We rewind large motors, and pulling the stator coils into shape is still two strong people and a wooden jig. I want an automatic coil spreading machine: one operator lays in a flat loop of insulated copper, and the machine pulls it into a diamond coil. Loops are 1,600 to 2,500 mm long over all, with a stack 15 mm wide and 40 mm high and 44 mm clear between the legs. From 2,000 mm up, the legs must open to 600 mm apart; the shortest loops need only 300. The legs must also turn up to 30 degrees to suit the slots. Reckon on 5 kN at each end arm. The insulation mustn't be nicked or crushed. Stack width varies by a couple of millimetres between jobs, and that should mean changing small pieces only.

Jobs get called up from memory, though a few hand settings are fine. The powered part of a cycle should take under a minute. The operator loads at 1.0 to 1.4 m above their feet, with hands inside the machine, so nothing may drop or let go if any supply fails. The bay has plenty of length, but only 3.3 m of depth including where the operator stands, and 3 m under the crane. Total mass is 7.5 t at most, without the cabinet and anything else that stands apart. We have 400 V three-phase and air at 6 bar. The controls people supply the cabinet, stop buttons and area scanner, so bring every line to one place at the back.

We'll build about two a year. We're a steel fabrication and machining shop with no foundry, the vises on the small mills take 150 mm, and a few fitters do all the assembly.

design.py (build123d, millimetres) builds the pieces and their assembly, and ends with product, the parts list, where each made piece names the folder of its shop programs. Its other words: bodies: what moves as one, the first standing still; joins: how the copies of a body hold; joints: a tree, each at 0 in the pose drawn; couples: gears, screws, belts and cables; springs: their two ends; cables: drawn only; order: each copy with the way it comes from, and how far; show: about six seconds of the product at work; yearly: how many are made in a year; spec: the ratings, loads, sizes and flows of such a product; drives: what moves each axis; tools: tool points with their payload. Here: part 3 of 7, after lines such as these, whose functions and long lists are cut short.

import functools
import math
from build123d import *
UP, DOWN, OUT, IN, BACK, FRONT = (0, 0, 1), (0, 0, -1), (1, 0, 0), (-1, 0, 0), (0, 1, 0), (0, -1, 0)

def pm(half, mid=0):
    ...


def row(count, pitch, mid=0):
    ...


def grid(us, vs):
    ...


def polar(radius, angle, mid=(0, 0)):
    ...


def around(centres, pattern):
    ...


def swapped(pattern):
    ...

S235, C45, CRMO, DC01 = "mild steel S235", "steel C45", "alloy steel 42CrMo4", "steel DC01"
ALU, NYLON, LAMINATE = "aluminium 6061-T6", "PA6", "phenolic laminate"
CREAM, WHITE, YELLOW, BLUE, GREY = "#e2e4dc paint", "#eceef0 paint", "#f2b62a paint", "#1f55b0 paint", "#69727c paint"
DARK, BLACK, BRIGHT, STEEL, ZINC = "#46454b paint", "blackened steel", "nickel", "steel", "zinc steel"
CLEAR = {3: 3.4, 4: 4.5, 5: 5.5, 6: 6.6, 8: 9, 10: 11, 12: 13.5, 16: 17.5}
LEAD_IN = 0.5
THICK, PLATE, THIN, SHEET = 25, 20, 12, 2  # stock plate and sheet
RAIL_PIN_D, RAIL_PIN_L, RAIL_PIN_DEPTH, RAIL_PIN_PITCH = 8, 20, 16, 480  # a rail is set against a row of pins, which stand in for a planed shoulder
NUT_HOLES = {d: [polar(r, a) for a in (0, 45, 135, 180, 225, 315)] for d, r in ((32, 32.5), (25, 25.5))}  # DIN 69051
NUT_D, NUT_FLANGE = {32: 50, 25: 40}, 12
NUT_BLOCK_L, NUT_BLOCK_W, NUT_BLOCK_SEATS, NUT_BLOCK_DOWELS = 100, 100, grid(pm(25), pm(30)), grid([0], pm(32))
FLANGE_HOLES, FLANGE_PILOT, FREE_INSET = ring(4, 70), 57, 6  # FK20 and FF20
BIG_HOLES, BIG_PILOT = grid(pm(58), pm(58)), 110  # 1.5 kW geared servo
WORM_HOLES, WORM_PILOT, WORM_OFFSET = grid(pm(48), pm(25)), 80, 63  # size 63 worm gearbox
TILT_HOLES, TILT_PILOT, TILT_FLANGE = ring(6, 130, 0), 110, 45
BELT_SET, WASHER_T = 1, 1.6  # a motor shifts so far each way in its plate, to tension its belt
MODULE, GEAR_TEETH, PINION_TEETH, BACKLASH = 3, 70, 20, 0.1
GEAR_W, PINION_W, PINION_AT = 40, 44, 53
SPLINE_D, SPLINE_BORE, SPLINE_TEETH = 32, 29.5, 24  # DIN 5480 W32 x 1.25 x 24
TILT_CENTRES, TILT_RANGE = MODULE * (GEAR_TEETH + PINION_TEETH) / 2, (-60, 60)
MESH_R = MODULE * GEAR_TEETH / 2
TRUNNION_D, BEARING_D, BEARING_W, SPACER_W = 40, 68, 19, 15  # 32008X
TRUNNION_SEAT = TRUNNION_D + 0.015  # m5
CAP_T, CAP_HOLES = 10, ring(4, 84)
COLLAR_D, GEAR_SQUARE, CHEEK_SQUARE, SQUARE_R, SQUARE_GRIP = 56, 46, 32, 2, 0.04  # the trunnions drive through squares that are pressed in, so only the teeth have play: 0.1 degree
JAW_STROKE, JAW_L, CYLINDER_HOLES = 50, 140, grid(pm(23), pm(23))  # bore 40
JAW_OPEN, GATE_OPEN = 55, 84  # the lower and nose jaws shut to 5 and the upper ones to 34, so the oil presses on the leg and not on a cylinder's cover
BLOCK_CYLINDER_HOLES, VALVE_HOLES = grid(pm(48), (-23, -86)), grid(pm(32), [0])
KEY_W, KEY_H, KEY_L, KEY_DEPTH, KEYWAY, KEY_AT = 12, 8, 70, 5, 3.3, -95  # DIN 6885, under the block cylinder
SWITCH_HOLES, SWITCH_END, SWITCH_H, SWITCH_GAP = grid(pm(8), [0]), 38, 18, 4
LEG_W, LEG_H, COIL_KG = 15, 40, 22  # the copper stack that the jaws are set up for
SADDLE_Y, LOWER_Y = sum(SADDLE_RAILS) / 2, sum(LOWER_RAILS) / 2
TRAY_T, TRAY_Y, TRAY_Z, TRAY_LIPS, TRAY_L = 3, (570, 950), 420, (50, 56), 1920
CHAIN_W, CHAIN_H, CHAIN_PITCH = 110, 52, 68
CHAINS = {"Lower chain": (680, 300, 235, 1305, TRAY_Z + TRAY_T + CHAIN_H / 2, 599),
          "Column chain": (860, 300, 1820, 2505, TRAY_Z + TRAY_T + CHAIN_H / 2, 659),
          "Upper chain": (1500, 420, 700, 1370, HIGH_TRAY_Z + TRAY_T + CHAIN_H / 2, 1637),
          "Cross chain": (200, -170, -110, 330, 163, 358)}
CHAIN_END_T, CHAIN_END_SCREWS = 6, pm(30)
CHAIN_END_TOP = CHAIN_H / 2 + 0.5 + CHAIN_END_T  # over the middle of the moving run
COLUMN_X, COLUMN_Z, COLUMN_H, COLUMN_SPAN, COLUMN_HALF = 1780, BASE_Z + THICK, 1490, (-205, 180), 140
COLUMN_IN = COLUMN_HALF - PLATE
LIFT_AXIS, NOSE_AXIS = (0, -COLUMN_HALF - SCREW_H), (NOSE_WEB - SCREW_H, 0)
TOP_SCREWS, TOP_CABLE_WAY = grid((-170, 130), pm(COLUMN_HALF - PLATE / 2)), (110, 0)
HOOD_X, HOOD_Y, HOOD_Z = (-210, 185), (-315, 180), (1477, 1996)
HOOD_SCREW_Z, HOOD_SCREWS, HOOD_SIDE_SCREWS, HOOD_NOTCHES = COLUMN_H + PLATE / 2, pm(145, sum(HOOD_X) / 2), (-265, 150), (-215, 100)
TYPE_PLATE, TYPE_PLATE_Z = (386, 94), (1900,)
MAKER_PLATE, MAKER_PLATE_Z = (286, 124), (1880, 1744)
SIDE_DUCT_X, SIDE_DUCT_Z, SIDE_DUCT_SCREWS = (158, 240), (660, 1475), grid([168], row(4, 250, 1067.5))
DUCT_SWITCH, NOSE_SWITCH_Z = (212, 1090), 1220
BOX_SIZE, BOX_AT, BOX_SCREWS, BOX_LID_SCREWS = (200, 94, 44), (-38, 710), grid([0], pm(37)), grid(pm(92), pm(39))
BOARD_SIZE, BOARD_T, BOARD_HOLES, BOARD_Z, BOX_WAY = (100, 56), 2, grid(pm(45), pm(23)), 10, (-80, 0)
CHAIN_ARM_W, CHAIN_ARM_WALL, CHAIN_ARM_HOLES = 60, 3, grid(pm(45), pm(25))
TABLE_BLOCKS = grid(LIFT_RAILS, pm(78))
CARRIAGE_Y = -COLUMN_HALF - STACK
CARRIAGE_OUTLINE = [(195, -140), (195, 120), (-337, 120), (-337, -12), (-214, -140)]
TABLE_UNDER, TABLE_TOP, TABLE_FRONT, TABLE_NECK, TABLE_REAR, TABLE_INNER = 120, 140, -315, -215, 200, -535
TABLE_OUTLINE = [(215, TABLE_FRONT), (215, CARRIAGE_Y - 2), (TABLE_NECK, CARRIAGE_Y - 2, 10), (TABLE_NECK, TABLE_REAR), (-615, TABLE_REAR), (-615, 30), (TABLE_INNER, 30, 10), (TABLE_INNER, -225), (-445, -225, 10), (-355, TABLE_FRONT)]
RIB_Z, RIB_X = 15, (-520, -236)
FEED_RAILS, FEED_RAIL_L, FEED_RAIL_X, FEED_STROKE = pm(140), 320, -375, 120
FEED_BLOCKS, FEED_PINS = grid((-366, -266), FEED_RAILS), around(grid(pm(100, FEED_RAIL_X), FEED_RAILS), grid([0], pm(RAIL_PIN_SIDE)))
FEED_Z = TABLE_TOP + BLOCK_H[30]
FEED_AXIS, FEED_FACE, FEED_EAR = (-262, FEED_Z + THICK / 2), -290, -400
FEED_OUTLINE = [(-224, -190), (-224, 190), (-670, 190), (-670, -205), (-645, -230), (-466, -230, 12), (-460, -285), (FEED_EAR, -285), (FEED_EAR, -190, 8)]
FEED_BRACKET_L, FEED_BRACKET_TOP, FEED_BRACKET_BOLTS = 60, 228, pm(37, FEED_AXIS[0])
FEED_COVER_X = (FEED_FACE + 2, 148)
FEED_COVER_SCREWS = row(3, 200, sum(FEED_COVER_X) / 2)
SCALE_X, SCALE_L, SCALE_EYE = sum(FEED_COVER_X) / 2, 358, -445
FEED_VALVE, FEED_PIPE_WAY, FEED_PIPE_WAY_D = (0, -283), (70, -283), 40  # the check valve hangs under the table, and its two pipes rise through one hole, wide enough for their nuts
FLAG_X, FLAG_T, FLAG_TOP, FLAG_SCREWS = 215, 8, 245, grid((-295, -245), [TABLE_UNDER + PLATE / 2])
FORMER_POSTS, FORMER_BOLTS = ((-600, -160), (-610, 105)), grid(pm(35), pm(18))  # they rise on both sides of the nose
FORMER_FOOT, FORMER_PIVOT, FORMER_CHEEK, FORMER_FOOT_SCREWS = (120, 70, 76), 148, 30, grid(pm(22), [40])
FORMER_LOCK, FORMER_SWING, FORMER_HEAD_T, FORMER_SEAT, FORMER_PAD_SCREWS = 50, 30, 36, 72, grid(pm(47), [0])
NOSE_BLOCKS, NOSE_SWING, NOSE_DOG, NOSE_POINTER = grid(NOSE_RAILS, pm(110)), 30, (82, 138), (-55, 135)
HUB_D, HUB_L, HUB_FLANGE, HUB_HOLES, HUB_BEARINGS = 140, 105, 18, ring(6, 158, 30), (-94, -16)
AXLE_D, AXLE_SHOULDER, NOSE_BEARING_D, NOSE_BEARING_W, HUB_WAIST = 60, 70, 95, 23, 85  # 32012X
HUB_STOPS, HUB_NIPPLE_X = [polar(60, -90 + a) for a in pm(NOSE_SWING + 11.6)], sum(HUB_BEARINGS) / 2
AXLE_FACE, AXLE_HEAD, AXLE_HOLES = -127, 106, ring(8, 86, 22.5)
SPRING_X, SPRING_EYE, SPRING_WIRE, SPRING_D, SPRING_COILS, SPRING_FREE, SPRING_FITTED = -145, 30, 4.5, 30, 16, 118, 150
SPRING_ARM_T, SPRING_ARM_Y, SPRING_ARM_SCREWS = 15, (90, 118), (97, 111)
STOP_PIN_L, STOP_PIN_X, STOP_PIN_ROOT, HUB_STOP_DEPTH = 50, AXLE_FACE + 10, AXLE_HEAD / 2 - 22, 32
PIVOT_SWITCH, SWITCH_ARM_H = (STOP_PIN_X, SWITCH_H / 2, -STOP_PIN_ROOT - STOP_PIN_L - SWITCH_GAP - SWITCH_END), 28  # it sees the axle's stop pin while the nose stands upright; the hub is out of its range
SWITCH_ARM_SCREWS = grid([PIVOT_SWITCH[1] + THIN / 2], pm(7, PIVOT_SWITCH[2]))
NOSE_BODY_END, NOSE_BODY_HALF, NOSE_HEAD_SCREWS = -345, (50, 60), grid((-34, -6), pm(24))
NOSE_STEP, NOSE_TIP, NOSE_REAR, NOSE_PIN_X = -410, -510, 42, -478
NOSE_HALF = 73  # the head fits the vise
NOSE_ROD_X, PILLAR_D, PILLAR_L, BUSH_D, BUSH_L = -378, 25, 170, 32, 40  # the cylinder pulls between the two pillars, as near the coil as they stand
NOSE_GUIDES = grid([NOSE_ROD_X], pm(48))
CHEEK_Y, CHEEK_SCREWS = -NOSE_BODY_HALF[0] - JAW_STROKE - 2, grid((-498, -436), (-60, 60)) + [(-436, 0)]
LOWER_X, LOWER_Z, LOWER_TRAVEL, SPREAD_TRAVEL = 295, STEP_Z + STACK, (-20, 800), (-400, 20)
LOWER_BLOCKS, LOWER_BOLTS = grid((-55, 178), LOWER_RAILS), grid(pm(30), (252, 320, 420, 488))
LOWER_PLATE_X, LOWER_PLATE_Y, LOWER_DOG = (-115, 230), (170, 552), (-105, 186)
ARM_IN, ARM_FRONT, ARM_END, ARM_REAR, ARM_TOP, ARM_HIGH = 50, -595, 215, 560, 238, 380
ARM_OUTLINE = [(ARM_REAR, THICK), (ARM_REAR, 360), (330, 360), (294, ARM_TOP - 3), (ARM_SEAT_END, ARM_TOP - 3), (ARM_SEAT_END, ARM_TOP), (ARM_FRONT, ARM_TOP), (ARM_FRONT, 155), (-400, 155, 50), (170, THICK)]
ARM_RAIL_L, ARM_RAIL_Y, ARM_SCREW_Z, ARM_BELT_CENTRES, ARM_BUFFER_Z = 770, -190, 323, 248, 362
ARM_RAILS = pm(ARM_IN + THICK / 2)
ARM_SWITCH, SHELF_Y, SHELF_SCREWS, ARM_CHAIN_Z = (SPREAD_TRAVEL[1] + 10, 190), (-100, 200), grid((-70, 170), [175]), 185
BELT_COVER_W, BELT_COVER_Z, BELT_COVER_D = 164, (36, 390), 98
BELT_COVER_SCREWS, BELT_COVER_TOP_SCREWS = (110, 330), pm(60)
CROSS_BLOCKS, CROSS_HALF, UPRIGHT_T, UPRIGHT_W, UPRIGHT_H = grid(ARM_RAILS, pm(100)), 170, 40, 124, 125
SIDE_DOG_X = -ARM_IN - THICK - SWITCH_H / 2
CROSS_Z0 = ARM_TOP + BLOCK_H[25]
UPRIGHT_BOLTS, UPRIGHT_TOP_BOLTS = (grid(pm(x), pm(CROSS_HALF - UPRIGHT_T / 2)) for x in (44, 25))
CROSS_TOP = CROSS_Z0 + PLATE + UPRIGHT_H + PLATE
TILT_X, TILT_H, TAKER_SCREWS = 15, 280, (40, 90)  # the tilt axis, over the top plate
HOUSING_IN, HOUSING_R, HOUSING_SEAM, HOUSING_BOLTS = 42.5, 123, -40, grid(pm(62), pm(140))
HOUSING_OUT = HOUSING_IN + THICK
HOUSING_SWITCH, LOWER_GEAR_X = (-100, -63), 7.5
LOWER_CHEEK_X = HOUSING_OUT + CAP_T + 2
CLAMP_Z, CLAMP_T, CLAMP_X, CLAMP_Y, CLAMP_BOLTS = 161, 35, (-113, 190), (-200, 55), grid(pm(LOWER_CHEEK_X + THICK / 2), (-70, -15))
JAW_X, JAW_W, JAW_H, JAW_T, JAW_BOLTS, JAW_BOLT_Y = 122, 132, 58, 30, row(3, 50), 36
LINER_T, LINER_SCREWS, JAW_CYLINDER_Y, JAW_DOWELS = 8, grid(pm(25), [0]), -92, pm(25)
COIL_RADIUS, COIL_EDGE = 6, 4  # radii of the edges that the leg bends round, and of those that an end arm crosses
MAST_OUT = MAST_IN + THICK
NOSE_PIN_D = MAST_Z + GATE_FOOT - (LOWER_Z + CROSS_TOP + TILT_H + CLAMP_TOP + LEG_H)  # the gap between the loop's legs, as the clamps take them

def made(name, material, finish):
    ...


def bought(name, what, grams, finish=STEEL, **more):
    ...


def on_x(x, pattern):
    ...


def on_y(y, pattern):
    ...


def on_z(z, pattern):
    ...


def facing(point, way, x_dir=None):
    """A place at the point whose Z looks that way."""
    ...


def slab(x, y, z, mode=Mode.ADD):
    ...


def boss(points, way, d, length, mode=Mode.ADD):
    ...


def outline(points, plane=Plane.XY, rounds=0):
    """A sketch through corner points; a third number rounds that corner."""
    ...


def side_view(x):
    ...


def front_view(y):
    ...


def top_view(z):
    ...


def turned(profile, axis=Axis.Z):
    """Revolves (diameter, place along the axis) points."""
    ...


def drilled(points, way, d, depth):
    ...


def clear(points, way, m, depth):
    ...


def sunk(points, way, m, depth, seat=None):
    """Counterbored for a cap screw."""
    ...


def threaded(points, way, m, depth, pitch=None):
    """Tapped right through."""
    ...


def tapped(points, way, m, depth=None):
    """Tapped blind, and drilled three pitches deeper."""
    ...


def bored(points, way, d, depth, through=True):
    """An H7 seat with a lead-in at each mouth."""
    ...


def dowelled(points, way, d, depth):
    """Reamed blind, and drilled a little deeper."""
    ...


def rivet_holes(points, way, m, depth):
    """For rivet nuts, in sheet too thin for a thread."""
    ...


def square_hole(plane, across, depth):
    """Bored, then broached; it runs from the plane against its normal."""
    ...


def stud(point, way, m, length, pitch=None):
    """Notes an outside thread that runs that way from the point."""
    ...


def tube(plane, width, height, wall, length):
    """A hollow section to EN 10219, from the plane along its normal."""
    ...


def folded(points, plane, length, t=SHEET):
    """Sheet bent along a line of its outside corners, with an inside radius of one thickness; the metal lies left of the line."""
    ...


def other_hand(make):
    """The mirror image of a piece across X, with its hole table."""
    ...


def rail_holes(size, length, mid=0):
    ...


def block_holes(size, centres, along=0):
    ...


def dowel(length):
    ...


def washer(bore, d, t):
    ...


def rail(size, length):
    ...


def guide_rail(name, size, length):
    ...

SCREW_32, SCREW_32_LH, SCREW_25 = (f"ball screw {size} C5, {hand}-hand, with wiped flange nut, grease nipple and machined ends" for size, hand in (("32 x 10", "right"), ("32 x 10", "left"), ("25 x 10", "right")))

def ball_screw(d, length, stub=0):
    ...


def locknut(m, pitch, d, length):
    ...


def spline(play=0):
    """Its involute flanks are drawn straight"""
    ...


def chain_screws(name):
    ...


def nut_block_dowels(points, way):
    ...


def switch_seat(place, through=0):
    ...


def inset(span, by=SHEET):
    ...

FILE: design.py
@made("Column top", S235, CREAM)
def make_column_top():
    x, y = inset(HOOD_X), inset(HOOD_Y)
    with BuildPart() as p:
        slab(x, y, (0, PLATE))
        bored(on_z(PLATE, [LIFT_AXIS, NOSE_AXIS]), UP, BIG_PILOT, PLATE)
        threaded(on_z(PLATE, around([LIFT_AXIS, NOSE_AXIS], BIG_HOLES)), UP, 10, PLATE)
        clear(on_z(PLATE, TOP_SCREWS), UP, 10, PLATE)
        drilled(on_z(PLATE, [TOP_CABLE_WAY]), UP, 50, PLATE)
        tapped(on_y(y[0], grid(HOOD_SCREWS, [PLATE / 2])), FRONT, 6)
        for edge, way in zip(x, (IN, OUT)):
            tapped(on_x(edge, grid(HOOD_SIDE_SCREWS, [PLATE / 2])), way, 6)
    return p.part


def plate_screws(size, heights, middle=sum(HOOD_X) / 2):
    return around(grid([middle], heights), grid(pm(size[0] / 2 - 7), pm(size[1] / 2 - 7)))


def hood_front(screws):
    with BuildPart() as p:
        folded([(HOOD_Y[1], HOOD_Z[1]), (HOOD_Y[0], HOOD_Z[1]), (HOOD_Y[0], HOOD_Z[0])], side_view(HOOD_X[0]), HOOD_X[1] - HOOD_X[0])
        clear(on_y(HOOD_Y[0], grid(HOOD_SCREWS, [HOOD_SCREW_Z])), FRONT, 6, SHEET)
        rivet_holes(on_y(HOOD_Y[0], screws), FRONT, 4, SHEET)
    return p.part


@made("Hood front L", DC01, CREAM)
def make_hood_front_l():
    return hood_front(plate_screws(TYPE_PLATE, TYPE_PLATE_Z))


@made("Hood front R", DC01, CREAM)
def make_hood_front_r():
    return hood_front(plate_screws(MAKER_PLATE, MAKER_PLATE_Z))


@made("Hood side", DC01, CREAM)
def make_hood_side():
    front, top = HOOD_Y[0] + SHEET, HOOD_Z[1] - SHEET
    with BuildPart() as p:
        extrude(outline([(front, HOOD_Z[0]), (HOOD_Y[1], HOOD_Z[0]), (HOOD_Y[1], top), (front, top, 3)], side_view(0)), SHEET, dir=OUT)
        with BuildSketch(side_view(0)):
            with Locations(*grid(HOOD_NOTCHES, HOOD_Z[:1])):
                SlotOverall(110, 16, rotation=90)
        extrude(amount=SHEET, mode=Mode.SUBTRACT)
        clear(on_x(0, grid(HOOD_SIDE_SCREWS, [HOOD_SCREW_Z])), IN, 6, SHEET)
    return p.part


@made("Hood back", DC01, CREAM)
def make_hood_back():
    with BuildPart() as p:
        slab(inset(HOOD_X), (-SHEET, 0), (HOOD_Z[0], HOOD_Z[1] - SHEET))
        with BuildSketch(front_view(0)):
            with Locations(*grid(pm(80, sum(HOOD_X) / 2), row(8, 30, 1800))):
                SlotOverall(120, 8)
        extrude(amount=SHEET, mode=Mode.SUBTRACT)
    return p.part


def name_plate(size):
    with BuildPart() as p:
        slab(pm(size[0] / 2), (-1.5, 0), pm(size[1] / 2))
        fillet(p.edges().filter_by(Axis.Y), 2)
        clear(on_y(0, plate_screws(size, [0], 0)), BACK, 4, 1.5)
    return p.part


@made("Type plate", "aluminium 5052-H32", "#4d5068 paint")
def make_type_plate():
    return name_plate(TYPE_PLATE)


@made("Maker plate", "aluminium 5052-H32", "#4d5068 paint")
def make_maker_plate():
    return name_plate(MAKER_PLATE)


@made("Side duct", DC01, CREAM)
def make_side_duct():
    half, (root, outside) = COLUMN_HALF + SHEET, SIDE_DUCT_X
    with BuildPart() as p:
        folded([(root, -half), (outside, -half), (outside, half), (root, half)], top_view(SIDE_DUCT_Z[0]), SIDE_DUCT_Z[1] - SIDE_DUCT_Z[0])
        clear(on_y(-half, SIDE_DUCT_SCREWS), FRONT, 5, SHEET)
        clear(on_y(half, SIDE_DUCT_SCREWS), BACK, 5, SHEET)
        rivet_holes(on_y(-half, around([DUCT_SWITCH], SWITCH_HOLES)), FRONT, 4, SHEET)
        rivet_holes(on_x(outside, around([BOX_AT], BOX_SCREWS)), OUT, 4, SHEET)
        drilled(on_x(outside, around([BOX_AT], [BOX_WAY])), OUT, 25, SHEET)
    return p.part


@made("Side duct left", DC01, CREAM)
def make_side_duct_left():
    return other_hand(make_side_duct)


JUNCTION_BOX = "die-cast junction box 200 x 94 x 48 with lid"


@bought("Junction box", JUNCTION_BOX, 420, CREAM)
def make_junction_box():
    length, width, height = BOX_SIZE
    with BuildPart() as p:
        slab(pm(length / 2), pm(width / 2), (0, height))
        slab(pm(length / 2 - 3), pm(width / 2 - 3), (3, height), Mode.SUBTRACT)
        boss(on_z(3, BOX_LID_SCREWS), UP, 12, height - 3)
        boss(on_z(3, BOARD_HOLES), UP, 7, BOARD_Z - 3)
        tapped(on_z(height, BOX_LID_SCREWS), UP, 4)
        tapped(on_z(BOARD_Z, BOARD_HOLES), UP, 3, 7)
        clear(on_z(3, BOX_SCREWS), UP, 4, 3)
        drilled(on_z(3, [BOX_WAY]), UP, 25, 3)
    return p.part


@bought("Junction lid", JUNCTION_BOX, 160, CREAM)
def make_junction_lid():
    with BuildPart() as p:
        slab(pm(BOX_SIZE[0] / 2), pm(BOX_SIZE[1] / 2), (0, 4))
        clear(on_z(4, BOX_LID_SCREWS), UP, 4, 4)
    return p.part


@made("Sensor board", "FR4", "green")
def make_sensor_board():
    """Shares 24 V among a column's switches, shows their states, and gathers them into one cable."""
    with BuildPart() as p:
        slab(pm(BOARD_SIZE[0] / 2), pm(BOARD_SIZE[1] / 2), (0, BOARD_T))
        drilled(on_z(BOARD_T, BOARD_HOLES), UP, 3.2, BOARD_T)
    return p.part


@made("Chain arm plate", S235, CREAM)
def make_chain_arm_plate():
    with BuildPart() as p:
        slab(pm(60), (0, THIN), pm(40))
        clear(on_y(THIN, CHAIN_ARM_HOLES), BACK, 8, THIN)
    return p.part


@made("Chain arm", S235, CREAM)
def make_chain_arm():
    """Along X; two holes in its top let the screws and their key through."""
    reach, half = CHAINS["Column chain"][0] - COLUMN_HALF - THIN, CHAIN_ARM_W / 2
    places = grid([reach + x for x in CHAIN_END_SCREWS], [0])
    with BuildPart() as p:
        tube(side_view(0), CHAIN_ARM_W, CHAIN_ARM_W, CHAIN_ARM_WALL, reach + CHAIN_W / 2)
        drilled(on_z(half, places), UP, 12, CHAIN_ARM_WALL)
        clear(on_z(-half, places), DOWN, 5, CHAIN_ARM_WALL)
    return p.part


# ================================================================ former table: plate, MAG welded
def table_block_holes():
    return block_holes(30, TABLE_BLOCKS, along=1)


@made("Carriage plate", S235, CREAM)
def make_carriage_plate():
    with BuildPart() as p:
        extrude(outline(CARRIAGE_OUTLINE, front_view(0)), THICK, dir=FRONT)
        sunk(on_y(-THICK, table_block_holes()), FRONT, 10, THICK)
        sunk(on_y(-THICK, swapped(NUT_BLOCK_SEATS)), FRONT, 8, THICK)
        nut_block_dowels(on_y(-THICK, swapped(NUT_BLOCK_DOWELS)), FRONT)
    return p.part


@made("Carriage plate left", S235, CREAM)
def make_carriage_plate_left():
    return other_hand(make_carriage_plate)


@made("Table", S235, CREAM)
def make_table():
    with BuildPart() as p:
        extrude(outline(TABLE_OUTLINE), PLATE)
        threaded(on_z(PLATE, grid(rail_holes(30, FEED_RAIL_L, FEED_RAIL_X), FEED_RAILS)), UP, 8, PLATE)
        bored(on_z(PLATE, FEED_PINS), UP, RAIL_PIN_D, PLATE)
        threaded(on_z(PLATE, around([FEED_VALVE], VALVE_HOLES)), UP, 6, PLATE)
        drilled(on_z(PLATE, [FEED_PIPE_WAY]), UP, FEED_PIPE_WAY_D, PLATE)
        threaded(on_z(PLATE, grid([FEED_FACE - FEED_BRACKET_L / 2], FEED_BRACKET_BOLTS)), UP, 12, PLATE)
        tapped(on_y(TABLE_FRONT, grid(FEED_COVER_SCREWS, [PLATE / 2])), FRONT, 6)
        tapped(on_x(FLAG_X, around([(0, -TABLE_UNDER)], FLAG_SCREWS)), OUT, 6)
    return p.part


@made("Switch flag", S235, CREAM)
def make_switch_flag():
    """It passes the switch on the side duct at the top of the lift."""
    tip = -COLUMN_HALF - SHEET - SWITCH_H - SWITCH_GAP
    corners = [(-305, TABLE_UNDER), (-230, TABLE_UNDER), (tip, FLAG_TOP - 30), (tip, FLAG_TOP), (tip - 26, FLAG_TOP), (-262, TABLE_TOP), (-305, TABLE_TOP)]
    with BuildPart() as p:
        extrude(outline(corners, side_view(0), 3), FLAG_T, dir=OUT)
        clear(on_x(0, FLAG_SCREWS), IN, 6, FLAG_T)
    return p.part


@made("Table gusset", S235, CREAM)
def make_table_gusset():
    with BuildPart() as p:
        extrude(outline([(CARRIAGE_Y, TABLE_UNDER), (CARRIAGE_Y, -100), (-190, -100), (-60, RIB_Z), (TABLE_REAR - 10, RIB_Z + 30), (TABLE_REAR - 10, TABLE_UNDER)], side_view(0)), THIN, dir=OUT)
    return p.part


@made("Table rib", S235, CREAM)
def make_table_rib():
    with BuildPart() as p:
        slab(RIB_X, (0, THIN), (RIB_Z, TABLE_UNDER))
    return p.part


@made("Table end rib", S235, CREAM)
def make_table_end_rib():
    with BuildPart() as p:
        slab((-THIN, 0), (TABLE_NECK, TABLE_REAR - 10), (RIB_Z, TABLE_UNDER))
    return p.part


@made("Table nose", S235, CREAM)
def make_table_nose():
    with BuildPart() as p:
        tube(top_view(-70), 70, 140, 5, 70)
    return p.part


@guide_rail("Feed rail", 30, FEED_RAIL_L)
def make_feed_rail():
    return rail(30, FEED_RAIL_L)


@made("Feed slide", S235, DARK)
def make_feed_slide():
    with BuildPart() as p:
        extrude(outline(FEED_OUTLINE), THICK)
        sunk(on_z(THICK, block_holes(30, FEED_BLOCKS)), UP, 10, THICK)
        clear(on_z(THICK, around(FORMER_POSTS, FORMER_BOLTS)), UP, 10, THICK)
        tapped([(FEED_EAR, FEED_AXIS[0], THICK / 2)], OUT, 12, 24)
        threaded([(SCALE_EYE, FEED_AXIS[0], THICK)], UP, 6, THICK)
    return p.part


@made("Feed slide left", S235, DARK)
def make_feed_slide_left():
    return other_hand(make_feed_slide)


@made("Feed bracket", S235, DARK)
def make_feed_bracket():
    """From the cylinder's axis on its face."""
    low, top = TABLE_TOP - FEED_AXIS[1], FEED_BRACKET_TOP - FEED_AXIS[1]
    with BuildPart() as p:
        slab((-FEED_BRACKET_L, 0), pm(50), (low, top))
        drilled([(0, 0, 0)], OUT, 24, FEED_BRACKET_L)
        clear(on_x(0, CYLINDER_HOLES), OUT, 8, FEED_BRACKET_L)
        sunk(on_z(top, grid([-FEED_BRACKET_L / 2], [y - FEED_AXIS[0] for y in FEED_BRACKET_BOLTS])), UP, 12, top - low, 4)
    return p.part


def scale_holes():
    return grid(pm(SCALE_L / 2 - 10, SCALE_X), pm(10, FEED_AXIS[0]))


@made("Feed cover", DC01, YELLOW)
def make_feed_cover():
    front = TABLE_FRONT - SHEET
    with BuildPart() as p:
        folded([(TABLE_NECK, TABLE_TOP + 1), (TABLE_NECK, FEED_BRACKET_TOP + 2), (front, FEED_BRACKET_TOP + 2), (front, TABLE_UNDER)], side_view(FEED_COVER_X[0]), FEED_COVER_X[1] - FEED_COVER_X[0])
        clear(on_y(front, grid(FEED_COVER_SCREWS, [TABLE_UNDER + PLATE / 2])), FRONT, 6, SHEET)
        rivet_holes(on_z(FEED_BRACKET_TOP + 2, scale_holes()), UP, 4, SHEET)
    return p.part


SCALE = "linear position transducer 24 V, stroke 150, with rod and eye"


@bought("Feed scale", SCALE, 380, "aluminium")
def make_feed_scale():
    with BuildPart() as p:
        slab(pm(SCALE_L / 2), pm(16), (0, 4))
        slab((-SCALE_L / 2 + 20, SCALE_L / 2 - 20), pm(16), (4, 24))
        boss([(-SCALE_L / 2, 0, 15)], OUT, 6.06, 260, Mode.SUBTRACT)
        clear(on_z(4, around([(-SCALE_X, -FEED_AXIS[0])], scale_holes())), UP, 4, 4)
    return p.part


@bought("Scale rod", SCALE, 110, "chrome")
def make_scale_rod():
    eye, drop = SCALE_EYE - SCALE_X, FEED_BRACKET_TOP + 2 - FEED_Z - THICK
    with BuildPart() as p:
        boss([(eye, 0, 15)], OUT, 6, 400)
        boss([(eye, 0, -drop)], UP, 14, drop + 20)
        clear([(eye, 0, 20)], UP, 6, drop + 20)
    return p.part


# ================================================================ formers, from the middle of each post's foot
@made("Former foot", C45, DARK)
def make_former_foot():
    length, depth, height = FORMER_FOOT
    with BuildPart() as p:
        extrude(outline([(-length / 2, 0), (length / 2, 0), (length / 2, 25), (38, height), (-38, height), (-length / 2, 25)], front_view(depth / 2)), depth, dir=FRONT)
        tapped(on_z(0, FORMER_BOLTS), DOWN, 10, 20)
        tapped(on_y(-depth / 2, FORMER_FOOT_SCREWS), FRONT, 12, 24)
    return p.part


@made("Former cheek", C45, DARK)
def make_former_cheek():
    length, _, height = FORMER_FOOT
    with BuildPart() as p:
        with BuildSketch(front_view(0)):
            add(outline([(-length / 2, 0), (length / 2, 0), (length / 2, 25), (38, height, 20), (38, FORMER_PIVOT), (-38, FORMER_PIVOT), (-38, height, 20), (-length / 2, 25)]))
            with Locations((0, FORMER_PIVOT)):
                Circle(38)
            SlotArc(Edge.make_circle(FORMER_LOCK, Plane((0, FORMER_PIVOT, 0)), *pm(FORMER_SWING - 0.6, 270)), CLEAR[16], mode=Mode.SUBTRACT)
        extrude(amount=FORMER_CHEEK)
        drilled([(0, -FORMER_CHEEK, FORMER_PIVOT)], FRONT, 16.2, FORMER_CHEEK)
        sunk(on_y(-FORMER_CHEEK, FORMER_FOOT_SCREWS), FRONT, 12, FORMER_CHEEK)
    return p.part


@made("Former head", C45, BLACK)
def make_former_head():
    """From its pivot."""
    half = [(16, -FORMER_LOCK - 16, 10), (34, -10, 30), (30, FORMER_SEAT - 18, 9), (58, FORMER_SEAT - 18), (58, FORMER_SEAT)]
    with BuildPart() as p:
        extrude(outline(half + [(-c[0], *c[1:]) for c in half[::-1]], front_view(0)), FORMER_HEAD_T, dir=BACK)
        threaded([(0, 0, 0)], FRONT, 16, FORMER_HEAD_T)
        threaded([(0, 0, -FORMER_LOCK)], FRONT, 16, FORMER_HEAD_T)
        clear(on_z(FORMER_SEAT, around([(0, FORMER_HEAD_T / 2)], FORMER_PAD_SCREWS)), UP, 8, 18)
    return p.part


@made("Former pad", NYLON, "#3f78dc plastic")
def make_former_pad():
    with BuildPart() as p:
        with BuildSketch(front_view(35)) as profile:
            with BuildLine():
                Polyline((-60, 68), (-80, 38), (-72, 0), (88, 0), (88, 20))
                RadiusArc((88, 20), (-60, 68), -260)
            make_face()
            fillet(profile.vertices().filter_by(lambda v: v.Y > 10), 5)
        extrude(amount=70)
        fillet(p.faces().filter_by(Axis.Y).edges(), COIL_EDGE)
        tapped(on_z(0, FORMER_PAD_SCREWS), DOWN, 8, 22)
    return p.part


# ================================================================ nose holder
def nose_block_holes():
    return block_holes(30, NOSE_BLOCKS, along=1)


@made("Nose slide", S235, BLACK)
def make_nose_slide():
    with BuildPart() as p:
        slab((0, THICK), pm(COLUMN_IN - 2), pm(150))
        sunk(on_x(0, nose_block_holes()), IN, 10, THICK)
        sunk(on_x(0, swapped(NUT_BLOCK_SEATS)), IN, 8, THICK)
        nut_block_dowels(on_x(0, swapped(NUT_BLOCK_DOWELS)), IN)
        threaded(on_x(0, HUB_HOLES + grid(pm(NOSE_DOG[0]), NOSE_DOG[1:])), IN, 8, THICK)
        for side in (-1, 1):
            switch_seat(facing((0, side * NOSE_POINTER[0], NOSE_POINTER[1]), IN, UP), THICK)
            clear(on_x(0, grid([side * y for y in SPRING_ARM_SCREWS], [0])), IN, 6, THICK)
            clear(on_x(0, [(side * y, z) for y, z in SWITCH_ARM_SCREWS]), IN, 5, THICK)
    return p.part


HUB_SEATS = HUB_BEARINGS[0] + NOSE_BEARING_W, HUB_BEARINGS[1] - NOSE_BEARING_W
HUB_PROFILE = [(NOSE_BEARING_D, HUB_SEATS[0]), (NOSE_BEARING_D, -HUB_L + LEAD_IN), (NOSE_BEARING_D + 1, -HUB_L), (HUB_D - 4, -HUB_L), (HUB_D, -HUB_L + 2), (HUB_D, -HUB_FLANGE), (176, -HUB_FLANGE), (178, 1 - HUB_FLANGE), (178, 0),
               (NOSE_BEARING_D + 1, 0), (NOSE_BEARING_D, -LEAD_IN), (NOSE_BEARING_D, HUB_SEATS[1]), (HUB_WAIST, HUB_SEATS[1]), (HUB_WAIST, HUB_SEATS[0])]


@made("Nose hub", C45, BLACK)
def make_nose_hub():
    """Its nipples open into the room between the two bearings."""
    with BuildPart() as p:
        turned(HUB_PROFILE, Axis.X)
        clear(on_x(0, HUB_HOLES), OUT, 8, HUB_FLANGE)
        dowelled(on_x(-HUB_L, HUB_STOPS), IN, 12, HUB_STOP_DEPTH)
        for side in (-1, 1):
            threaded([(HUB_NIPPLE_X, side * HUB_D / 2, 0)], (0, side, 0), 6, (HUB_D - HUB_WAIST) / 2 + 1)
    return p.part


AXLE_PROFILE = [(0, AXLE_FACE), (AXLE_HEAD - 2, AXLE_FACE), (AXLE_HEAD, AXLE_FACE + 1), (AXLE_HEAD, -HUB_L - 2), (AXLE_SHOULDER, -HUB_L - 2), (AXLE_SHOULDER, HUB_BEARINGS[0]),
                (AXLE_D + 2, HUB_BEARINGS[0]), (AXLE_D, HUB_BEARINGS[0] + 1), (AXLE_D, -4), (AXLE_D - 2, -3), (0, -3)]

@made("Nose axle", CRMO, BLACK)
def make_nose_axle():
    """10 kN at the pin bends it with 180 MPa at the eased corner of its shoulder."""
    with BuildPart() as p:
        turned(AXLE_PROFILE, Axis.X)
        stud((-3, 0, 0), IN, AXLE_D, 15, 2)
        sunk(on_x(-HUB_L - 2, AXLE_HOLES), OUT, 8, -HUB_L - 2 - AXLE_FACE)
        dowelled([(STOP_PIN_X, 0, -AXLE_HEAD / 2)], DOWN, 12, AXLE_HEAD / 2 - STOP_PIN_ROOT)
    return p.part


NOSE_BEARING = "tapered roller bearing 32012X, 60 x 95 x 23"


@bought("Nose cone", NOSE_BEARING, 380)
def make_nose_cone():
    with BuildPart() as p:
        turned([(AXLE_D + 3, 0), (88, 0), (88, 5.5), (79.26, 22.5), (AXLE_D, 22.5), (AXLE_D, 1.5)])
    return p.part


@bought("Nose cup", NOSE_BEARING, 210)
def make_nose_cup():
    with BuildPart() as p:
        turned([(88.06, 5.5), (NOSE_BEARING_D, 5.5), (NOSE_BEARING_D, NOSE_BEARING_W), (79.06, NOSE_BEARING_W)])
    return p.part


@bought("Nose seal", "radial shaft seal 70 x 95 x 10 NBR", 45, "black rubber", material="rubber NBR")
def make_nose_seal():
    with BuildPart() as p:
        turned([(AXLE_SHOULDER, 0), (NOSE_BEARING_D, 0), (NOSE_BEARING_D, 10), (91, 10), (91, 3), (74, 3), (74, 10), (AXLE_SHOULDER, 10)])
    return p.part


@bought("Locknut 60", "locknut KMK12, M60 x 2, with its own locking insert and grub screw", 190, BLACK)
def make_locknut_60():
    return locknut(AXLE_D, 2, 80, 13)


@bought("Stop pin", "hardened and ground dowel pin ISO 8734 A, 12 m6 x 50", 44)
def make_stop_pin():
    return dowel(STOP_PIN_L)


def spring_ends():
    near = NOSE_BODY_HALF[0] + SPRING_EYE
    return (SPRING_X, near, 0), (SPRING_X, near + SPRING_FITTED, 0)


@made("Spring arm", S235, BLACK)
def make_spring_arm():
    (inner, outer), face = SPRING_ARM_Y, spring_ends()[1][1] + SPRING_EYE
    corners = [(0, inner), (0, outer), (-25, outer, 10), (-85, face + 28, 10), (SPRING_X - 15, face + 28), (SPRING_X - 15, face), (-105, face, 10), (-45, inner, 10)]
    with BuildPart() as p:
        extrude(outline(corners, top_view(-SPRING_ARM_T / 2)), SPRING_ARM_T, dir=UP)
        tapped(on_x(0, grid(SPRING_ARM_SCREWS, [0])), OUT, 6, 18)
        tapped([(SPRING_X, face, 0)], FRONT, 8, 16)
    return p.part


@made("Switch arm", S235, BLACK)
def make_switch_arm():
    x, y, z = PIVOT_SWITCH
    with BuildPart() as p:
        slab((x - 14, 0), (y, y + THIN), pm(SWITCH_ARM_H / 2, z))
        switch_seat(facing(PIVOT_SWITCH, FRONT), THIN)
        tapped(on_x(0, SWITCH_ARM_SCREWS), OUT, 5, 13)
    return p.part


@bought("Spring eye", "tension spring anchor with M8 stud and eye", 20, BLACK)
def make_spring_eye():
    with BuildPart() as p:
        turned([(0, -12), (8, -12), (8, 0), (14, 0), (14, 4), (0, 4)])
        slab(pm(6.5), pm(2.5), (4, SPRING_EYE + 5))
        drilled([(0, 2.5, SPRING_EYE - 3)], BACK, 6, 5)
        stud((0, 0, 0), DOWN, 8, 12)
    return p.part


@made("Nose spring", "spring steel", STEEL)
def make_nose_spring():
    with BuildPart() as p:
        turned([(SPRING_D - 2 * SPRING_WIRE, 0), (SPRING_D, 0), (SPRING_D, SPRING_FITTED), (SPRING_D - 2 * SPRING_WIRE, SPRING_FITTED)])
    return p.part


@made("Nose body", S235, DARK)
def make_nose_body():
    deep, high = NOSE_BODY_HALF
    with BuildPart() as p:
        slab((NOSE_BODY_END, AXLE_FACE), pm(deep), pm(high))
        tapped(on_x(AXLE_FACE, AXLE_HOLES), OUT, 8)
        tapped(on_x(NOSE_BODY_END, NOSE_HEAD_SCREWS), IN, 8, 14)
        tapped([(SPRING_X, deep, 0)], BACK, 8, 16)
    return p.part


@made("Nose head", C45, BRIGHT)
def make_nose_head():
    front = -NOSE_BODY_HALF[0]
    with BuildPart() as p:
        slab((NOSE_TIP, NOSE_BODY_END), (front, NOSE_REAR), pm(NOSE_HALF))
        slab((NOSE_TIP, NOSE_STEP), (front, LEG_W / 2), pm(NOSE_HALF), Mode.SUBTRACT)
        fillet(p.edges().filter_by(Axis.Z).group_by(Axis.X)[0].sort_by(Axis.Y)[0], COIL_RADIUS)
        bored(on_y(front, NOSE_GUIDES), FRONT, BUSH_D, NOSE_REAR - front)
        drilled([(NOSE_ROD_X, NOSE_REAR, 0)], BACK, 24, NOSE_REAR - front)
        tapped(on_y(NOSE_REAR, around([(NOSE_ROD_X, 0)], CYLINDER_HOLES)), BACK, 6)
        bored([(NOSE_PIN_X, LEG_W / 2, 0)], FRONT, 30, NOSE_REAR - LEG_W / 2)
        clear(on_x(NOSE_BODY_END, NOSE_HEAD_SCREWS), OUT, 8, NOSE_BODY_END - NOSE_STEP)
    return p.part


NOSE_PIN_SHANK = NOSE_REAR - LEG_W / 2 - 0.5
NOSE_PIN_PROFILE = [(0, 0), (28, 0), (29.98, 1), (29.98, NOSE_PIN_SHANK - LEAD_IN), (30.98, NOSE_PIN_SHANK), (NOSE_PIN_D, NOSE_PIN_SHANK), (NOSE_PIN_D, 53), (NOSE_PIN_D - 4, 55), (0, 55)]


@made("Nose pin", CRMO, STEEL)
def make_nose_pin():
    """One screw draws it onto its shoulder, so that it can be changed with the coil."""
    with BuildPart() as p:
        turned(NOSE_PIN_PROFILE)
        tapped([(0, 0, 0)], DOWN, 12, 24)
    return p.part


@bought("Guide bush", "sintered bronze bush 25 x 32 x 40", 85, "bronze")
def make_guide_bush():
    with BuildPart() as p:
        turned([(PILLAR_D + 0.04, 0), (BUSH_D + 0.04, 0), (BUSH_D + 0.04, BUSH_L), (PILLAR_D + 0.04, BUSH_L)])
    return p.part


@bought("Guide rod", "hardened and ground guide pillar 25 x 170 with a press seat 25 s6", 650, "chrome")
def make_guide_rod():
    """From the end of its seat."""
    seat = PILLAR_D + 0.04
    with BuildPart() as p:
        turned([(0, 0), (seat - 2, 0), (seat, 1), (seat, THICK), (PILLAR_D, THICK), (PILLAR_D, PILLAR_L - 1), (PILLAR_D - 2, PILLAR_L), (0, PILLAR_L)])
    return p.part


@made("Nose cheek", C45, BRIGHT)
def make_nose_cheek():
    half = [(NOSE_TIP, NOSE_HALF), (-352, NOSE_HALF), (-352, 18, 8), (-284, 18, 5)]
    with BuildPart() as p:
        extrude(outline(half + [(c[0], -c[1], *c[2:]) for c in half[::-1]], front_view(0)), THICK, dir=FRONT)
        sunk(on_y(-THICK, CHEEK_SCREWS), FRONT, 6, THICK)
        bored(on_y(-THICK, NOSE_GUIDES), FRONT, PILLAR_D, THICK)
        sunk([(NOSE_ROD_X, -THICK, 0)], FRONT, 12, THICK)
    return p.part


@made("Nose liner", ALU, "aluminium")
def make_nose_liner():
    thickness = LEG_W / 2 - JAW_OPEN - CHEEK_Y
    with BuildPart() as p:
        slab((NOSE_TIP, NOSE_STEP - 10), (0, thickness), pm(NOSE_HALF))
        fillet(p.edges().filter_by(Axis.Z).group_by(Axis.X)[0].sort_by(Axis.Y)[-1], COIL_RADIUS)
        drilled([(NOSE_PIN_X, 0, 0)], FRONT, NOSE_PIN_D + 2, thickness)
        tapped(on_y(0, CHEEK_SCREWS), FRONT, 6, 18)
    return p.part


# ================================================================ tilt stage, shared by the four clamps
BEARING = "tapered roller bearing 32008X, 40 x 68 x 19"


@bought("Bearing cone", BEARING, 175)
def make_bearing_cone():
    """Its back lies on z = 0, the cup's on the other side."""
    with BuildPart() as p:
        turned([(TRUNNION_D, 0), (62, 0), (62, 4.5), (55.24, 18.5), (TRUNNION_D, 18.5)])
    return p.part


@bought("Bearing cup", BEARING, 95)
def make_bearing_cup():
    with BuildPart() as p:
        turned([(62.06, 4.5), (BEARING_D, 4.5), (BEARING_D, BEARING_W), (55.06, BEARING_W)])
    return p.part


CAP_PROFILE = [(60, BEARING_W - THICK), (BEARING_D - 1, BEARING_W - THICK), (BEARING_D - 0.04, BEARING_W - THICK + LEAD_IN), (BEARING_D - 0.04, 0), (100, 0), (100, CAP_T - 1), (98, CAP_T),
               (53, CAP_T), (52, CAP_T - LEAD_IN), (52, CAP_T - 7), (42, CAP_T - 7), (42, 0), (60, 0)]


@made("Bearing cap", C45, BLACK)
def make_bearing_cap():
    """Its spigot is faced to suit at assembly, which sets the bearings' preload."""
    with BuildPart() as p:
        turned(CAP_PROFILE)
        sunk(on_z(CAP_T, CAP_HOLES), UP, 5, CAP_T, 5.5)
    return p.part


@bought("Lip seal", "radial shaft seal 40 x 52 x 7 NBR", 12, "black rubber", material="rubber NBR")
def make_lip_seal():
    with BuildPart() as p:
        turned([(TRUNNION_D, 0), (43, 0), (43, 5), (49, 5), (49, 0), (52, 0), (52, 7), (TRUNNION_D, 7)])
    return p.part


SPACER_PROFILE = [(40.2, 0), (61, 0), (62, LEAD_IN), (62, SPACER_W - LEAD_IN), (61, SPACER_W), (40.2, SPACER_W)]


@made("Spacer", C45, BLACK)
def make_spacer():
    with BuildPart() as p:
        turned(SPACER_PROFILE)
    return p.part


END_WASHER_PROFILE = [(CLEAR[12], 0), (56, 0), (56, 5), (54, 6), (CLEAR[12], 6)]


@made("End washer", C45, BLACK)
def make_end_washer():
    with BuildPart() as p:
        turned(END_WASHER_PROFILE)
    return p.part


@bought("Pinion washer", "shaft end washer 8.4 x 36 x 2", 15, ZINC)
def make_pinion_washer():
    return washer(8.4, 36, 2)


def spur_gear(teeth, width):
    """20 degree involute teeth, the first on +X."""
    pitch = MODULE * teeth / 2
    base, tip, root = pitch * math.cos(math.radians(20)), pitch + MODULE, pitch - 1.25 * MODULE
    involute = lambda r: math.degrees(math.tan(math.acos(min(base / r, 1))) - math.acos(min(base / r, 1)))
    half = lambda r: 90 / teeth - math.degrees(BACKLASH / 2 / pitch) + involute(pitch) - involute(r)
    start = max(base, pitch - MODULE)
    with BuildPart() as p:
        with BuildSketch():
            with BuildLine():
                for k in range(teeth):
                    turn, heel = 360 * k / teeth, half(start) + math.degrees(0.17 * MODULE / root)
                    for side in (-1, 1):
                        Line(polar(root, turn + side * heel), polar(start, turn + side * half(start)))
                        ThreePointArc(*[polar(r, turn + side * half(r)) for r in (start, (start + tip) / 2, tip)])
                    ThreePointArc(*[polar(tip, turn + a * half(tip)) for a in (-1, 0, 1)])
                    Line(polar(root, turn + heel), polar(root, turn + 360 / teeth - heel))
            make_face()
        extrude(amount=width)
    return p.part


@made("Tilt gear", CRMO, STEEL)
def make_tilt_gear():
    with BuildPart() as p:
        add(spur_gear(GEAR_TEETH, GEAR_W))
        square_hole(top_view(GEAR_W), GEAR_SQUARE, GEAR_W)
    return p.part


@made("Tilt pinion", CRMO, STEEL)
def make_tilt_pinion():
    with BuildPart() as p:
        add(spur_gear(PINION_TEETH, PINION_W))
        bored([(0, 0, PINION_W)], UP, SPLINE_BORE, PINION_W)
        extrude(outline(spline()), PINION_W, dir=UP, mode=Mode.SUBTRACT)
    return p.part


def trunnion_profile(half, collar):
    """The collar is a little shorter than the hubs on it, so that the spacers bear on these."""
    start, end = inset(collar, 0.1)
    return [(0, -half), (TRUNNION_D - 1, -half), (TRUNNION_SEAT, LEAD_IN - half), (TRUNNION_SEAT, start), (COLLAR_D - 2, start), (COLLAR_D, start + 1),
            (COLLAR_D, end - 1), (COLLAR_D - 2, end), (TRUNNION_SEAT, end), (TRUNNION_SEAT, half - LEAD_IN), (TRUNNION_D - 1, half), (0, half)]


def flats(x, across):
    """Mills a length of a trunnion square."""
    with BuildSketch(side_view(min(x))) as chips:
        Rectangle(2 * COLLAR_D, 2 * COLLAR_D)
        Rectangle(across + SQUARE_GRIP, across + SQUARE_GRIP, mode=Mode.SUBTRACT)
    extrude(chips.sketch, max(x) - min(x), dir=OUT, mode=Mode.SUBTRACT)


LOWER_CHEEK_OUT = LOWER_CHEEK_X + THICK
LOWER_TRUNNION, UPPER_TRUNNION = LOWER_CHEEK_OUT - 0.5, MAST_OUT + CAP_T + 2
LOWER_COLLAR, UPPER_COLLAR = pm(GEAR_W / 2, LOWER_GEAR_X), pm(GEAR_W / 2 + PLATE)


@made("Lower trunnion", CRMO, STEEL)
def make_lower_trunnion():
    with BuildPart() as p:
        turned(trunnion_profile(LOWER_TRUNNION, LOWER_COLLAR), Axis.X)
        flats(LOWER_COLLAR, GEAR_SQUARE)
        for side in (-1, 1):
            flats((side * LOWER_CHEEK_X, side * LOWER_TRUNNION), CHEEK_SQUARE)
            tapped([(side * LOWER_TRUNNION, 0, 0)], (side, 0, 0), 12, 24)
    return p.part


@made("Upper trunnion", CRMO, STEEL)
def make_upper_trunnion():
    with BuildPart() as p:
        turned(trunnion_profile(UPPER_TRUNNION, UPPER_COLLAR), Axis.X)
        flats(UPPER_COLLAR, GEAR_SQUARE)
    return p.part


def bearing_seat(face):
    bored([(face, 0, 0)], OUT, BEARING_D, THICK)
    threaded(on_x(face, CAP_HOLES), OUT, 5, THICK)


def gearbox_seat(face, place):
    bored([(face, *place)], OUT, TILT_PILOT, THICK)
    threaded(on_x(face, tilt_holes(place)), OUT, 8, THICK)


def tilt_holes(place):
    return around([place], TILT_HOLES)


# ================================================================ lower station
@made("Lower carriage", S235, BLACK)
def make_lower_carriage():
    with BuildPart() as p:
        slab(LOWER_PLATE_X, LOWER_PLATE_Y, (0, THICK))
        nut_block_dowels(on_z(THICK, around([(0, LOWER_Y)], NUT_BLOCK_DOWELS)), UP)
        threaded(on_z(THICK, [LOWER_DOG]), UP, 8, THICK)
        sunk(on_z(THICK, block_holes(30, LOWER_BLOCKS)), UP, 10, THICK)
        sunk(on_z(THICK, around([(0, LOWER_Y)], NUT_BLOCK_SEATS)), UP, 8, THICK)
        threaded(on_z(THICK, LOWER_BOLTS), UP, 12, THICK)
    return p.part


@made("Lower carriage left", S235, BLACK)
def make_lower_carriage_left():
    return other_hand(make_lower_carriage)


@made("Arm floor", S235, CREAM)
def make_arm_floor():
    with BuildPart() as p:
        slab(pm(ARM_IN), (170, ARM_REAR), (0, PLATE))
        clear(on_z(PLATE, LOWER_BOLTS), UP, 12, PLATE)
    return p.part


@made("Arm side", S235, CREAM)
def make_arm_side():
    with BuildPart() as p:
        extrude(outline(ARM_OUTLINE, side_view(-THICK / 2)), THICK, dir=OUT)
        tapped(on_z(ARM_TOP, grid([0], rail_holes(25, ARM_RAIL_L, ARM_RAIL_Y))), UP, 6)
        threaded(on_x(THICK / 2, SHELF_SCREWS), OUT, 6, THICK)
        switch_seat(facing((THICK / 2, *ARM_SWITCH), OUT), THICK)
        tapped([(0, ARM_REAR, ARM_CHAIN_Z)], BACK, 6)
    return p.part


def support_seat(x, z=0):
    """For an FK20 or FF20, in a plate whose face toward +X lies at x."""
    bored([(x, 0, z)], OUT, FLANGE_PILOT, PLATE)
    threaded(on_x(x, around([(0, z)], FLANGE_HOLES)), OUT, 6, PLATE)


def motor_seat(z, pilot, holes, m):
    """With room round spigot and screws to tension the belt."""
    drilled([(0, 0, z)], OUT, pilot + 2 * BELT_SET, PLATE)
    drilled(on_x(0, around([(0, z)], holes)), OUT, m + 2 * BELT_SET, PLATE)


@made("Arm front", S235, CREAM)
def make_arm_front():
    """In the frame of its screw."""
    half, top = ARM_IN + THICK + 5, BELT_COVER_Z[1] - SHEET - ARM_SCREW_Z
    with BuildPart() as p:
        slab((-PLATE, 0), pm(half), (-ARM_BELT_CENTRES - 53, top))
        tapped(on_z(top, grid([-PLATE / 2], BELT_COVER_TOP_SCREWS)), UP, 5)
        support_seat(0)
        motor_seat(-ARM_BELT_CENTRES, WORM_PILOT, WORM_HOLES, 8)
        threaded([(0, 0, ARM_BUFFER_Z - ARM_SCREW_Z)], OUT, 8, PLATE)
        for side in (-1, 1):
            tapped(on_y(side * half, grid([-PLATE / 2], [z - ARM_SCREW_Z for z in BELT_COVER_SCREWS])), (0, side, 0), 5)
    return p.part


@made("Arm bulkhead", S235, CREAM)
def make_arm_bulkhead():
    """In the frame of its screw."""
    with BuildPart() as p:
        slab((0, PLATE), pm(ARM_IN), (THICK + PLATE - ARM_SCREW_Z, ARM_TOP - ARM_SCREW_Z))
        slab((0, PLATE), pm(ARM_IN - 12), (ARM_TOP - ARM_SCREW_Z, ARM_HIGH - ARM_SCREW_Z))
        support_seat(PLATE)
        threaded([(PLATE, 0, ARM_BUFFER_Z - ARM_SCREW_Z)], OUT, 8, PLATE)
    return p.part


@guide_rail("Arm rail", 25, ARM_RAIL_L)
def make_arm_rail():
    return rail(25, ARM_RAIL_L)


@bought("Arm screw", SCREW_25, 3200)
def make_arm_screw():
    return ball_screw(25, ARM_END - ARM_FRONT + FREE_INSET)


def pan(y, z, depth):
    """A sheet cover, open toward +X from x = 0, whose four sides are bent from its lid."""
    gap = 2 * SHEET
    folded([(depth, y[1]), (0, y[1]), (0, y[0]), (depth, y[0])], top_view(z[0] + gap), z[1] - z[0] - 2 * gap)
    folded([(depth, z[1]), (0, z[1]), (0, z[0]), (depth, z[0])], front_view(y[1] - gap), y[1] - y[0] - 2 * gap)


@made("Belt cover", DC01, YELLOW)
def make_belt_cover():
    with BuildPart() as p:
        pan(pm(BELT_COVER_W / 2), BELT_COVER_Z, BELT_COVER_D)
        slab((BELT_COVER_D - 20, BELT_COVER_D), pm(BELT_COVER_W / 2 - 4), (BELT_COVER_Z[0], BELT_COVER_Z[0] + SHEET), Mode.SUBTRACT)
        for side in (-1, 1):
            clear(on_y(side * BELT_COVER_W / 2, grid([BELT_COVER_D - 8], BELT_COVER_SCREWS)), (0, side, 0), 5, SHEET)
        clear(on_z(BELT_COVER_Z[1], grid([BELT_COVER_D - 8], BELT_COVER_TOP_SCREWS)), UP, 5, SHEET)
    return p.part


def shelf_z():
    return CHAINS["Cross chain"][4] - CHAIN_H / 2


def cross_chain_feet():
    return [(CHAINS["Cross chain"][0] + v, -u) for u, v in chain_screws("Cross chain")]


@made("Chain shelf", DC01, DARK)
def make_chain_shelf():
    side, outer = ARM_IN + THICK, CHAINS["Cross chain"][0] + CHAIN_W / 2
    with BuildPart() as p:
        folded([(side, 195), (side, shelf_z() - TRAY_T), (outer, shelf_z() - TRAY_T)], front_view(SHELF_Y[1]), SHELF_Y[1] - SHELF_Y[0], TRAY_T)
        clear(on_x(side, SHELF_SCREWS), IN, 6, TRAY_T)
        rivet_holes(on_z(shelf_z(), [(x, v) for x, y in cross_chain_feet() for v in (y, sum(SHELF_Y) - y)]), UP, 5, TRAY_T)
    return p.part


@made("Lower chain arm", DC01, CREAM)
def make_lower_chain_arm():
    across, *_, high = CHAINS["Lower chain"]
    under = high + CHAIN_END_TOP - LOWER_Z
    with BuildPart() as p:
        folded([(ARM_REAR, ARM_CHAIN_Z + 15), (ARM_REAR, under), (across + CHAIN_W / 2, under)], side_view(-ARM_IN - THICK), 2 * (ARM_IN + THICK), TRAY_T)
        clear(on_y(ARM_REAR, grid(ARM_RAILS, [ARM_CHAIN_Z])), FRONT, 6, TRAY_T)
        clear(on_z(under, grid([0], [across + y for y in CHAIN_END_SCREWS])), DOWN, 5, TRAY_T)
    return p.part


@made("Cross slide", S235, CREAM)
def make_cross_slide():
    with BuildPart() as p:
        slab(pm(95), pm(CROSS_HALF), (0, PLATE))
        threaded([(SIDE_DOG_X, 0, PLATE)], UP, 8, PLATE)
        sunk(on_z(PLATE, block_holes(25, CROSS_BLOCKS)), UP, 6, PLATE)
        sunk(on_z(0, UPRIGHT_BOLTS), DOWN, 10, PLATE)
    return p.part


def nut_seat(face, length):
    """For a 25 mm nut whose flange bears on a face toward +X."""
    bored([(face, 0, 0)], OUT, NUT_D[25], length)
    tapped(on_x(face, NUT_HOLES[25]), OUT, 6, 12)


@made("Upright", S235, WHITE)
def make_upright():
    """In the frame of its screw."""
    low = CROSS_Z0 + PLATE - ARM_SCREW_Z
    with BuildPart() as p:
        slab(pm(UPRIGHT_T / 2), pm(UPRIGHT_W / 2), (low, low + UPRIGHT_H))
        nut_seat(UPRIGHT_T / 2, UPRIGHT_T)
        tapped(on_z(low, {(0, x) for x, _ in UPRIGHT_BOLTS}), DOWN, 10)
        tapped(on_z(low + UPRIGHT_H, {(0, x) for x, _ in UPRIGHT_TOP_BOLTS}), UP, 10)
    return p.part


@made("Cross top", S235, WHITE)
def make_cross_top():
    with BuildPart() as p:
        slab(pm(92, TILT_X), pm(CROSS_HALF), (-PLATE, 0))
        sunk(on_z(0, UPRIGHT_TOP_BOLTS), UP, 10, PLATE)
        threaded(on_z(0, around([(TILT_X, 0)], HOUSING_BOLTS)), UP, 10, PLATE)
        tapped(on_x(TILT_X + 92, grid([side * y for y in TAKER_SCREWS for side in (-1, 1)], [-PLATE / 2])), OUT, 6)
    return p.part


@made("Chain taker", DC01, DARK)
def make_chain_taker():
    across, *_, high = CHAINS["Cross chain"]
    side, under = TILT_X + 92, high + CHAIN_END_TOP - CROSS_TOP
    with BuildPart() as p:
        folded([(side, 0), (side, under), (across + CHAIN_W / 2, under)], front_view(TAKER_SCREWS[1] + 15), TAKER_SCREWS[1] - TAKER_SCREWS[0] + 30, TRAY_T)
        clear(on_x(side, grid(TAKER_SCREWS, [-PLATE / 2])), IN, 6, TRAY_T)
        clear(on_z(under, grid([across + x for x in CHAIN_END_SCREWS], [sum(TAKER_SCREWS) / 2])), DOWN, 5, TRAY_T)
    return p.part


# ---------------------------------------------------------------- lower tilt housing and clamp, from the tilt axis
@made("Housing foot", S235, DARK)
def make_housing_foot():
    with BuildPart() as p:
        slab(pm(82), pm(155), (0, PLATE))
        clear(on_z(PLATE, HOUSING_BOLTS), UP, 10, PLATE)
    return p.part


def housing_side():
    with BuildSketch(side_view(0)) as face:
        Circle(HOUSING_R)
        Rectangle(2 * HOUSING_R, TILT_H - PLATE, align=(Align.CENTER, Align.MAX))
    extrude(face.sketch, THICK)
    bearing_seat(THICK)
    for side in (-1, 1):
        tapped([(THICK / 2, side * HOUSING_R, HOUSING_SEAM + 12)], (0, side, 0), 5)


@made("Housing side", S235, DARK)
def make_housing_side():
    with BuildPart() as p:
        housing_side()
        threaded([(THICK, 0, -MESH_R)], OUT, 6, THICK)  # for the mesh's nipple
    return p.part


@made("Housing motor side", S235, DARK)
def make_housing_motor_side():
    with BuildPart() as p:
        housing_side()
        gearbox_seat(THICK, (0, -TILT_CENTRES))
        switch_seat(facing((THICK, *HOUSING_SWITCH), OUT), THICK)
    return p.part


@made("Housing wall", S235, DARK)
def make_housing_wall():
    with BuildPart() as p:
        slab(pm(HOUSING_IN), pm(THIN / 2), (PLATE - TILT_H, HOUSING_SEAM + 5))
    return p.part


@made("Housing cap", DC01, DARK)
def make_housing_cap():
    with BuildPart() as p:
        with BuildSketch(side_view(-HOUSING_OUT)):
            for radius, mode in ((HOUSING_R + SHEET, Mode.ADD), (HOUSING_R, Mode.SUBTRACT)):
                with Locations((0, -HOUSING_R)):
                    SlotCenterToCenter(2 * HOUSING_R, 2 * radius, rotation=90, mode=mode)
            with Locations((0, HOUSING_SEAM)):
                Rectangle(4 * HOUSING_R, 4 * HOUSING_R, align=(Align.CENTER, Align.MAX), mode=Mode.SUBTRACT)
        extrude(amount=2 * HOUSING_OUT)
        for side in (-1, 1):
            clear(on_y(side * (HOUSING_R + SHEET), cap_screws()), (0, side, 0), 5, SHEET)
    return p.part


def cap_screws():
    return grid(pm(HOUSING_IN + THICK / 2), [HOUSING_SEAM + 12])


@made("Lower cheek", CRMO, BLACK)
def make_lower_cheek():
    with BuildPart() as p:
        extrude(outline([(-45, -45, 44), (45, -45, 44), (45, 30, 60), (10, CLAMP_Z), (-90, CLAMP_Z), (-45, 10, 60)], side_view(0)), THICK, dir=OUT)
        square_hole(Plane.ZY, CHEEK_SQUARE, THICK)
        tapped(on_z(CLAMP_Z, {(THICK / 2, y) for _, y in CLAMP_BOLTS}), UP, 12)
    return p.part


def jaw_bolts():
    return grid([JAW_X + x for x in JAW_BOLTS], [JAW_BOLT_Y])


def jaw_dowels():
    return grid([JAW_X + x for x in JAW_DOWELS], [JAW_BOLT_Y])


def key_outline():
    with BuildSketch(Plane((JAW_X, JAW_CYLINDER_Y + KEY_AT, CLAMP_T - KEY_DEPTH))) as slot:
        SlotOverall(KEY_L, KEY_W)
    return slot.sketch


@bought("Thrust key", "parallel key DIN 6885 A 12 x 8 x 70", 50)
def make_thrust_key():
    with BuildPart() as p:
        extrude(key_outline(), KEY_H, dir=UP)
    return p.part
